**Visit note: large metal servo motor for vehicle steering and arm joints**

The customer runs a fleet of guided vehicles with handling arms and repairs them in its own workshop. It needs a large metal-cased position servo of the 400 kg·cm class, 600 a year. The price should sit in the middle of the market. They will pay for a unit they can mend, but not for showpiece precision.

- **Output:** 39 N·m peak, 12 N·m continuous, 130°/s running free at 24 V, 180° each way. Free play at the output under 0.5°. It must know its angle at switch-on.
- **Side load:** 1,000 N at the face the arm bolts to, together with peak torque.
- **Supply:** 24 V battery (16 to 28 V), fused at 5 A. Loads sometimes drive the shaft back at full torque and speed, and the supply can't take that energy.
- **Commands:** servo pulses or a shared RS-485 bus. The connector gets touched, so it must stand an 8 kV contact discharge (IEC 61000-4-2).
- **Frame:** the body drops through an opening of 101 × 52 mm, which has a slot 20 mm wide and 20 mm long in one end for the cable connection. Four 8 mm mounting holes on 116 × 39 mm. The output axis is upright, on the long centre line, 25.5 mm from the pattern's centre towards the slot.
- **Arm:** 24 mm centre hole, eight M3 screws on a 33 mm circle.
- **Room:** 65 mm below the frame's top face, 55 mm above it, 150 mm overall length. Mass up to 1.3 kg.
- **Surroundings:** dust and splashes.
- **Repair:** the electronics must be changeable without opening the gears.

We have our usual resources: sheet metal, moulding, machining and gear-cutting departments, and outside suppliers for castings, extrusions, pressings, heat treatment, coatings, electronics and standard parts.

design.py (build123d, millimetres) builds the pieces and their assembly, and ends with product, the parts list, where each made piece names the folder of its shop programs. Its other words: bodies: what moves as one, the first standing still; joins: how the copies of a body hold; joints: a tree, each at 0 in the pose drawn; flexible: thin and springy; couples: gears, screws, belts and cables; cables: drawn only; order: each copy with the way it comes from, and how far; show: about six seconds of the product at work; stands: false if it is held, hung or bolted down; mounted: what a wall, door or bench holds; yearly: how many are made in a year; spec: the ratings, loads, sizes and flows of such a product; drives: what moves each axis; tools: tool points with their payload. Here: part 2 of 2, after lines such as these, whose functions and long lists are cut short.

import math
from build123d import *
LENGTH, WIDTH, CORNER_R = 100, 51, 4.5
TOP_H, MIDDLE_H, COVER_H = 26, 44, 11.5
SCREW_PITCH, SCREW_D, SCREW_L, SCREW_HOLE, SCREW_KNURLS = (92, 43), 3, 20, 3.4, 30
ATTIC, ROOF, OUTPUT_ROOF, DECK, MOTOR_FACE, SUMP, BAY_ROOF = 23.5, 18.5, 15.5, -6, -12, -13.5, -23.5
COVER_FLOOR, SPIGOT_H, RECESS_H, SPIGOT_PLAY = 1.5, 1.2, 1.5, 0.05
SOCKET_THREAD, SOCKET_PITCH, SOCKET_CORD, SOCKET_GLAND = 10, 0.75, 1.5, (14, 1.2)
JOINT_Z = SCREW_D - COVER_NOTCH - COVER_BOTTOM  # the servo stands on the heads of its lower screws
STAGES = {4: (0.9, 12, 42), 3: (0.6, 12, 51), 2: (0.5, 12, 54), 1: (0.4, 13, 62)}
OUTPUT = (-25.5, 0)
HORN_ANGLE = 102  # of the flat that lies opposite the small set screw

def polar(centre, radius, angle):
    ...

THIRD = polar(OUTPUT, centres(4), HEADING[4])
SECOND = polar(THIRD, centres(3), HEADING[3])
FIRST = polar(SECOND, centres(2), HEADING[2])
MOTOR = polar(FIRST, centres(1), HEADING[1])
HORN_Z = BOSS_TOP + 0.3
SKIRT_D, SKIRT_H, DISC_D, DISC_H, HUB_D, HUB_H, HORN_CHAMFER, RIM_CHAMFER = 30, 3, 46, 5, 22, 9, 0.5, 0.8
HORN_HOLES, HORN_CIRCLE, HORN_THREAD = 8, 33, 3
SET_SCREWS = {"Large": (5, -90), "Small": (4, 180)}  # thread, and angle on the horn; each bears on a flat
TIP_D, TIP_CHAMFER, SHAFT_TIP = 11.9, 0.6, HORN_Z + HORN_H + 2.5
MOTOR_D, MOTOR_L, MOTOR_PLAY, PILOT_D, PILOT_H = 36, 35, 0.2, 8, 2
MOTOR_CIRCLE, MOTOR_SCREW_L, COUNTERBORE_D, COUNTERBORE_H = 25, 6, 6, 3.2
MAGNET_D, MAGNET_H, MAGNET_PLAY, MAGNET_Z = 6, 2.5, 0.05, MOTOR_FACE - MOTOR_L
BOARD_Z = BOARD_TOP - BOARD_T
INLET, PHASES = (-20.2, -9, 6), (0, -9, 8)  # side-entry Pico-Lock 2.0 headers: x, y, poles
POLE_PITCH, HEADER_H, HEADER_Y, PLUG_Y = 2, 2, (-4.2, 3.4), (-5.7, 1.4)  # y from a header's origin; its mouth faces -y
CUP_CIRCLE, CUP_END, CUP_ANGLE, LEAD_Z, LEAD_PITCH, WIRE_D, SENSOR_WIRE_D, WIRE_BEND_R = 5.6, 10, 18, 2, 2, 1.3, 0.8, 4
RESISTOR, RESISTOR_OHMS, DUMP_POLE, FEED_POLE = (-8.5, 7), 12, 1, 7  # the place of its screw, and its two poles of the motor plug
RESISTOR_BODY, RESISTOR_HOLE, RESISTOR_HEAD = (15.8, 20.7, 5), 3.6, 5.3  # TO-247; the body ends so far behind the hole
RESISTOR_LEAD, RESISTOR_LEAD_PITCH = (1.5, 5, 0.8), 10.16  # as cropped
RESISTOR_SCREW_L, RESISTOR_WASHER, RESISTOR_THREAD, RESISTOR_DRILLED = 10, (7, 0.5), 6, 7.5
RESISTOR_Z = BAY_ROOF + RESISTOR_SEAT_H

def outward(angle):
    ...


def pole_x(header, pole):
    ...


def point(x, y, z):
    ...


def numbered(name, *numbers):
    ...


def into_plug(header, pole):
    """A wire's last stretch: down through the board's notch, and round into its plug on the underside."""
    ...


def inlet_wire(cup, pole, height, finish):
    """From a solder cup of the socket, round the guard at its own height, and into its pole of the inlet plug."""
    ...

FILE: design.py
def motor_lead(k, pole, d, finish):
    """From place k of the motor's grommet, over the board, and into its pole of the motor plug."""
    x, y, z = pole_x(PHASES, pole), LEAD_PITCH * (k - 2), MAGNET_Z + LEAD_Z
    start, over = MOTOR[0] - MOTOR_D / 2 - 1.5, BOARD_Z - HEADER_H / 2 + 2 * WIRE_BEND_R
    return {"d": d, "finish": finish, "through": [
        ["frame", point(start, y, z), [-1, 0, 0]],
        ["frame", point(x, y - start + x, over), [0, -1, 0]],
        ["frame", point(x, PHASES[1] + PLUG_Y[0], over), [0, -1, 0]],
        *into_plug(PHASES, pole)]}


def resistor_wire(side, pole):
    """From a sleeved solder joint on a lead of the brake resistor, down the bay, and into its pole of the motor plug."""
    _, length, height = RESISTOR_BODY
    x, y, z = RESISTOR[0] + side * RESISTOR_LEAD_PITCH / 2, RESISTOR[1] + RESISTOR_HEAD - length - RESISTOR_LEAD[1], RESISTOR_Z - height / 2
    return {"d": WIRE_D, "finish": "orange plastic", "through": [
        ["frame", point(x, y, z), [0, -1, 0]],
        ["frame", point(x, y - WIRE_BEND_R, z - WIRE_BEND_R), [0, 0, -1]],
        ["frame", point(pole_x(PHASES, pole) - 2.5, -18.2, RECESS_H - MIDDLE_H), [1, -0.2, -1]],
        *into_plug(PHASES, pole)]}


def gear_step(follows, drive, stage, pinion, wheel_copy):
    return {"follows": follows, "drive": drive, "ratio": -STAGES[stage][2] / STAGES[stage][1], "between": [pinion, wheel_copy]}


def put(*copies, way=(0, 0, 1), travel=40):
    return {"put": list(copies), "from": list(way), "travel": travel}


def bearing(name, n=1):
    return f"{name} bearing inner-{n}", f"{name} bearing outer-{n}"


BELOW = (0, 0, -1)
GEAR_STEEL, CASE_ALLOY, CASE_GREY = "case-hardening steel 16MnCr5", "aluminium 6061-T6", "#8b8a87 anodised aluminium"
MOTOR_NAME = ("brushless motor 36 x 35, shaft 1/8 in with a flat, 24 V 100 W, 7000 rpm, 33 mN m/A, 4.8 A peak, 10k NTC thermistor in the winding, "
              "non-magnetic rear stub for a sensor magnet")
HORN_FACE = HORN_Z + SKIRT_H + DISC_H

product = {
    "name": "Giant brushless servo, 400 kg cm",
    "yearly": 600,
    "pieces": {
        "Top case": {"folder": "top_case", "material": CASE_ALLOY, "finish": CASE_GREY},
        "Middle case": {"folder": "middle_case", "material": CASE_ALLOY, "finish": CASE_GREY},
        "Bottom cover": {"folder": "bottom_cover", "material": CASE_ALLOY, "finish": CASE_GREY},
        "Horn": {"folder": "horn", "material": "aluminium 7075-T6", "finish": "polished aluminium"},
        "Output shaft": {"folder": "output_shaft", "material": GEAR_STEEL, "finish": "steel"},
        **{f"{order} {kind}": {"folder": f"{order.lower()}_{kind}", "material": GEAR_STEEL, "finish": "steel"}
           for order in ("Third", "Second", "First") for kind in ("pinion", "wheel")},
        "Motor pinion": {"folder": "motor_pinion", "material": GEAR_STEEL, "finish": "steel"},
        "Magnet carrier": {"folder": "magnet_carrier", "material": CASE_ALLOY, "finish": "aluminium"},
        "Control board": {"folder": "control_board", "material": "FR4", "finish": "green plastic"},
        "Thermal pad": {"folder": "thermal_pad", "material": "silicone", "finish": "light blue rubber"},  # a ceramic-filled grade
        "Motor stator": {"bought": MOTOR_NAME, "material": "steel", "finish": "blackened steel", "grams": 135,
                         "threads": [{"male": False, "d": SCREW_D, "pitch": 0.5, "from": [*polar((0, 0), MOTOR_CIRCLE / 2, angle), 0],
                                      "to": [*polar((0, 0), MOTOR_CIRCLE / 2, angle), -5]} for angle in range(0, 360, 90)]},
        "Motor rotor": {"bought": MOTOR_NAME, "material": "steel", "finish": "steel", "grams": 40},
        **{f"{size} bearing {part}": {"bought": f"BEARING {number}"}
           for size, number in (("Upper", 6002), ("Lower", 6001), ("Small", 695)) for part in ("inner", "outer")},
        **{f"Roof bearing {part}": {"bought": "deep groove ball bearing 606, 6 x 17 x 6", "material": "bearing steel 100Cr6", "finish": "steel", "grams": grams}
           for part, grams in (("inner", 1.8), ("outer", 4.2))},
        # it sees up to 387 N at stall, which is all that some makes are rated for
        **{f"Deck bearing {part}": {"bought": "deep groove ball bearing 625, 5 x 16 x 5, static rating 600 N or more", "material": "bearing steel 100Cr6",
                                    "finish": "steel", "grams": grams}
           for part, grams in (("inner", 1.4), ("outer", 3.6))},
        "Bush": {"bought": "plain bush 8 x 10 x 8, bronze CuSn8", "material": "phosphor bronze", "finish": "bronze", "grams": 2},
        "Shaft seal": {"bought": "rotary shaft lip seal 15 x 21 x 3 NBR", "material": "rubber NBR", "finish": "black rubber", "grams": 1},
        "Case seal": {"bought": "O-ring 78 x 2 NBR", "material": "rubber NBR", "finish": "#23282c rubber", "grams": 1},
        "Socket seal": {"bought": "ORING 10x1.5", "material": "rubber NBR"},
        "Case screw": {"bought": "ISO4762 M3x20", "finish": "stainless steel"},
        "Motor screw": {"bought": "ISO4762 M3x6"},
        "Board screw": {"bought": "ISO4762 M2.5x6"},
        "Large set screw": {"bought": "ISO4026 M5x5", "finish": "stainless steel"},
        "Small set screw": {"bought": "ISO4026 M4x5", "finish": "stainless steel"},
        "Dowel": {"bought": "ISO2338 4x24"},
        "Circlip": {"bought": "circlip DIN 471 12 x 1", "material": "stainless spring steel 301", "finish": "stainless steel", "grams": 0.5, "flexible": True},
        "Sensor magnet": {"bought": "MAGNET 6x2.5"},  # magnetised across its diameter
        "Socket": {"bought": "circular panel socket, 5 poles, 60 V 6 A, IP67, M10 x 0.75", "material": "brass C360", "finish": "nickel", "grams": 16,
                   "threads": [{"male": True, "d": SOCKET_THREAD, "pitch": SOCKET_PITCH, "from": [0, 0, 0], "to": [0, 0, -7]}]},
        "Brake resistor": {"bought": f"thick-film power resistor TO-247, {RESISTOR_OHMS} ohm 5%, rated 150 W at 45 C, 0.87 K/W, insulating ceramic base",
                           "material": "ceramic", "finish": "black plastic", "grams": 3.5},
        "Resistor screw": {"bought": "socket cap screw M3 x 10 with captive conical spring washer 7 x 0.5", "material": "steel", "finish": "zinc steel", "grams": 1,
                           "threads": [{"male": True, "d": SCREW_D, "pitch": 0.5, "from": [0, 0, 0], "to": [0, 0, RESISTOR_WASHER[1] - RESISTOR_SCREW_L]}]},
        "Backup cell": {"bought": "lithium cell BR1225A with solder tabs, 3 V, 48 mAh, to 125 C", "material": "steel", "finish": "steel", "grams": 0.8},
        "Inlet header": {"bought": "Pico-Lock 2.0 header 205338-0006, 6 poles, 6 A", "material": "PA6", "finish": "black plastic", "grams": 0.4},
        "Inlet plug": {"bought": "Pico-Lock 2.0 plug 205341-0206, 6 poles, 6 A", "material": "PA6", "finish": "black plastic", "grams": 0.3},
        "Motor header": {"bought": "Pico-Lock 2.0 header 205338-0008, 8 poles, 6 A", "material": "PA6", "finish": "black plastic", "grams": 0.5},
        "Motor plug": {"bought": "Pico-Lock 2.0 plug 205341-0208, 8 poles, 6 A", "material": "PA6", "finish": "black plastic", "grams": 0.4},
    },
    "bodies": {
        "frame": ["Middle case-1"],
        "output": ["Output shaft-1", "Horn-1", "Large set screw-1", "Small set screw-1", "Circlip-1", "Magnet carrier-1", "Sensor magnet-1",
                   "Upper bearing inner-1", "Lower bearing inner-1"],
        "third shaft": ["Third pinion-1", "Third wheel-1"],
        "second shaft": ["Second pinion-1", "Second wheel-1", "Deck bearing inner-1", "Roof bearing inner-1"],
        "first shaft": ["First pinion-1", "First wheel-1", *numbered("Small bearing inner", 1, 2)],
        "rotor": ["Motor rotor-1", "Motor pinion-1", "Sensor magnet-2"],
    },
    "joins": [
        *[[copy, "Middle case-1", "press"] for copy in ("Dowel-1", "Dowel-2", "Lower bearing outer-1", "Bush-1", "Deck bearing outer-1", "Small bearing outer-1")],
        *[[copy, "Top case-1", "press"] for copy in ("Shaft seal-1", "Upper bearing outer-1", "Bush-2", "Roof bearing outer-1", "Small bearing outer-2")],
        *[[f"{order} wheel-1", f"{order} pinion-1", "press"] for order in ("Third", "Second", "First")],
        ["Motor pinion-1", "Motor rotor-1", "glue"],  # the flat drives; retaining compound keeps the pinion on its step
        ["Magnet carrier-1", "Output shaft-1", "glue"], ["Sensor magnet-1", "Magnet carrier-1", "glue"], ["Sensor magnet-2", "Motor rotor-1", "glue"],
        ["Thermal pad-1", "Bottom cover-1", "glue"],
        ["Backup cell-1", "Control board-1", "solder"],
        ["Inlet header-1", "Control board-1", "solder"], ["Motor header-1", "Control board-1", "solder"],
        ["Inlet plug-1", "Inlet header-1", "snap"], ["Motor plug-1", "Motor header-1", "snap"],
    ],
    "joints": [
        {"name": "output", "type": "hinge", "on": "frame", "moves": "output", "at": point(*OUTPUT, HORN_Z), "axis": [0, 0, 1], "range": [-180, 180]},
        *[{"name": body, "type": "hinge", "on": "frame", "moves": body, "at": point(*axis, z), "axis": [0, 0, 1]}
          for body, axis, z in (("third shaft", THIRD, DECK), ("second shaft", SECOND, DECK), ("first shaft", FIRST, DECK), ("rotor", MOTOR, MOTOR_FACE))],
    ],
    "couples": [
        gear_step("third shaft", "output", 4, "Third pinion-1", "Output shaft-1"),
        gear_step("second shaft", "third shaft", 3, "Second pinion-1", "Third wheel-1"),
        gear_step("first shaft", "second shaft", 2, "First pinion-1", "Second wheel-1"),
        gear_step("rotor", "first shaft", 1, "Motor pinion-1", "First wheel-1"),
    ],
    # 0.158 N m x 319 x 0.78 = 39 N m at the current limit; 7000 rpm / 319 = 131 degrees a second
    "drives": [{"joint": "output", "by": ["Motor stator-1", "Motor rotor-1"], "rated": 12, "peak": 39, "speed": 130, "brake": False}],
    "tools": [{"on": "Horn-1", "at": point(*polar(OUTPUT, HORN_CIRCLE / 2, HORN_ANGLE), HORN_FACE), "payload_kg": 12}],
    # Rails: 24 V (16 to 28 V, 4.8 A peak) from the host through socket and inlet plug J1, poles 5 and 4; 12 V, 0.6 A from the board's
    # step-down converter for the gate drivers; 3.3 V, 0.1 A from its regulator for controller, amplifiers, angle chips and RS-485.
    # A MOSFET behind J1, switched as an ideal diode, lets current in only. The controller holds the whole battery current to 4.8 A.
    # While the power is off, the backup cell feeds two micropower magnetic switches by the output's angle chip and their turn counter, 5 uA.
    # Motor: three half bridges, each with a two-way current sensor, through plug J2, poles 4, 6 and 8. Its thermistor, on poles 2 and 3,
    # cuts the torque at 120 C, and the board's at 85 C. Output and rotor encoders: chips on the board, under their magnets, on SPI.
    # Commands: pulse input on J1 pole 3, with a TVS diode; RS-485 A and B on poles 1 and 2, with a TVS array and a series resistor each.
    # The host's cable terminates the bus. There is no brake; the host fuses the 24 V at 5 A, and cuts it to stop.
    # A load that drives the servo feeds the rail and the controller. From 30 V a chopper switches the brake resistor, on J2 poles 7 and 1,
    # across the rail: 2.5 A, 75 W, into the finned case. The controller slows the load once the chopper's mean over 10 s passes 25 W.
    # The socket's wires go in through its hole, and their contacts are then latched into the plug, which hangs in view below the case.
    "cables": [*[inlet_wire(cup, pole, height, f"{colour} plastic")
                 for cup, pole, height, colour in ((2, 5, -35, "red"), (3, 4, -33, "black"), (1, 3, -31, "white"), (4, 2, -29, "yellow"), (0, 1, -27, "green"))],
               *[motor_lead(k, pole, d, f"{colour} plastic") for k, (pole, d, colour) in enumerate((
                   (2, SENSOR_WIRE_D, "grey"), (3, SENSOR_WIRE_D, "grey"), (4, WIRE_D, "blue"), (6, WIRE_D, "yellow"), (8, WIRE_D, "red")))],
               resistor_wire(-1, FEED_POLE), resistor_wire(1, DUMP_POLE)],
    "order": [
        {"put": ["Middle case-1"]},
        put(*bearing("Lower")), put(*bearing("Deck")), put(*bearing("Small", 1)), put("Bush-1", "Dowel-1", "Dowel-2"),
        {"group": "motor", "steps": [{"put": ["Motor stator-1", "Motor rotor-1"]}, put("Motor pinion-1"), put("Sensor magnet-2", way=BELOW)]},
        put("@motor", way=BELOW, travel=60), put(*numbered("Motor screw", 1, 2, 3)),
        # the resistor goes onto heat paste; its wires' contacts are latched into the motor plug
        put("Brake resistor-1", way=BELOW), put("Resistor screw-1", way=BELOW),
        {"group": "socket", "steps": [{"put": ["Socket-1"]}, put("Socket seal-1", way=(1, 0, 0))]},
        put("@socket", way=(-1, 0, 0)),
        # each shaft drops straight into its lower bearing; then the train is greased
        {"group": "output", "steps": [{"put": ["Output shaft-1"]}, put("Magnet carrier-1", way=BELOW), put("Sensor magnet-1", way=BELOW)]},
        put("@output", travel=90),
        {"group": "first shaft", "steps": [{"put": ["First pinion-1"]}, put("First wheel-1", way=BELOW)]},
        put("@first shaft", travel=70),
        {"group": "third shaft", "steps": [{"put": ["Third pinion-1"]}, put("Third wheel-1")]},
        put("@third shaft", travel=80),
        {"group": "second shaft", "steps": [{"put": ["Second pinion-1"]}, put("Second wheel-1")]},
        put("@second shaft", travel=70), put("Case seal-1", travel=60),
        {"group": "hood", "steps": [{"put": ["Top case-1"]}, put("Shaft seal-1", way=BELOW), put(*bearing("Upper"), way=BELOW), put("Bush-2", way=BELOW),
                                    put(*bearing("Roof"), way=BELOW), put(*bearing("Small", 2), way=BELOW)]},
        put("@hood", travel=60), put(*numbered("Case screw", 1, 2, 3, 4)),
        # the board goes onto its pegs with the leads in its notch; the plugs are pushed home once it is screwed down
        {"group": "board", "steps": [{"put": ["Control board-1"]}, put("Inlet header-1", "Motor header-1", way=BELOW), put("Backup cell-1")]},
        put("@board", way=BELOW), put(*numbered("Board screw", 1, 2, 3, 4), way=BELOW), put("Inlet plug-1", "Motor plug-1", way=(0, -1, 0), travel=20),
        {"group": "cover", "steps": [{"put": ["Bottom cover-1"]}, put("Thermal pad-1"), put("Case seal-2")]},
        put("@cover", way=BELOW), put(*numbered("Case screw", 5, 6, 7, 8), way=BELOW),
        put("Horn-1"), put("Circlip-1"),
        *[put(f"{name} set screw-1", way=outward(HORN_ANGLE + angle)) for name, (_, angle) in SET_SCREWS.items()],
    ],
    "show": [{"move": {"output": 90}, "seconds": 1}, {"move": {"output": -135}, "seconds": 2.2}, {"move": {"output": 135}, "seconds": 2.5},
             {"move": {"output": 0}, "seconds": 1.3}],
    "stands": False,
    "mounted": ["Top case-1"],
    "spec": {"grams": 1000,
             "size": [None, WIDTH, JOINT_Z + SHAFT_TIP], "volts": 24, "watts": 115,  # at the current limit; 62 W at stall, 35 W at the rated torque
             "mates": [["Horn-1", f"PCD {HORN_CIRCLE}"]],
             # the greatest side load is that of an arm of 40 at stall
             "loads": [{"joint": "output", "newton_metres": 39}, {"on": "Horn-1", "newtons": 1000, "way": [0, 1, 0], "at": point(*OUTPUT, HORN_FACE)}]},
}
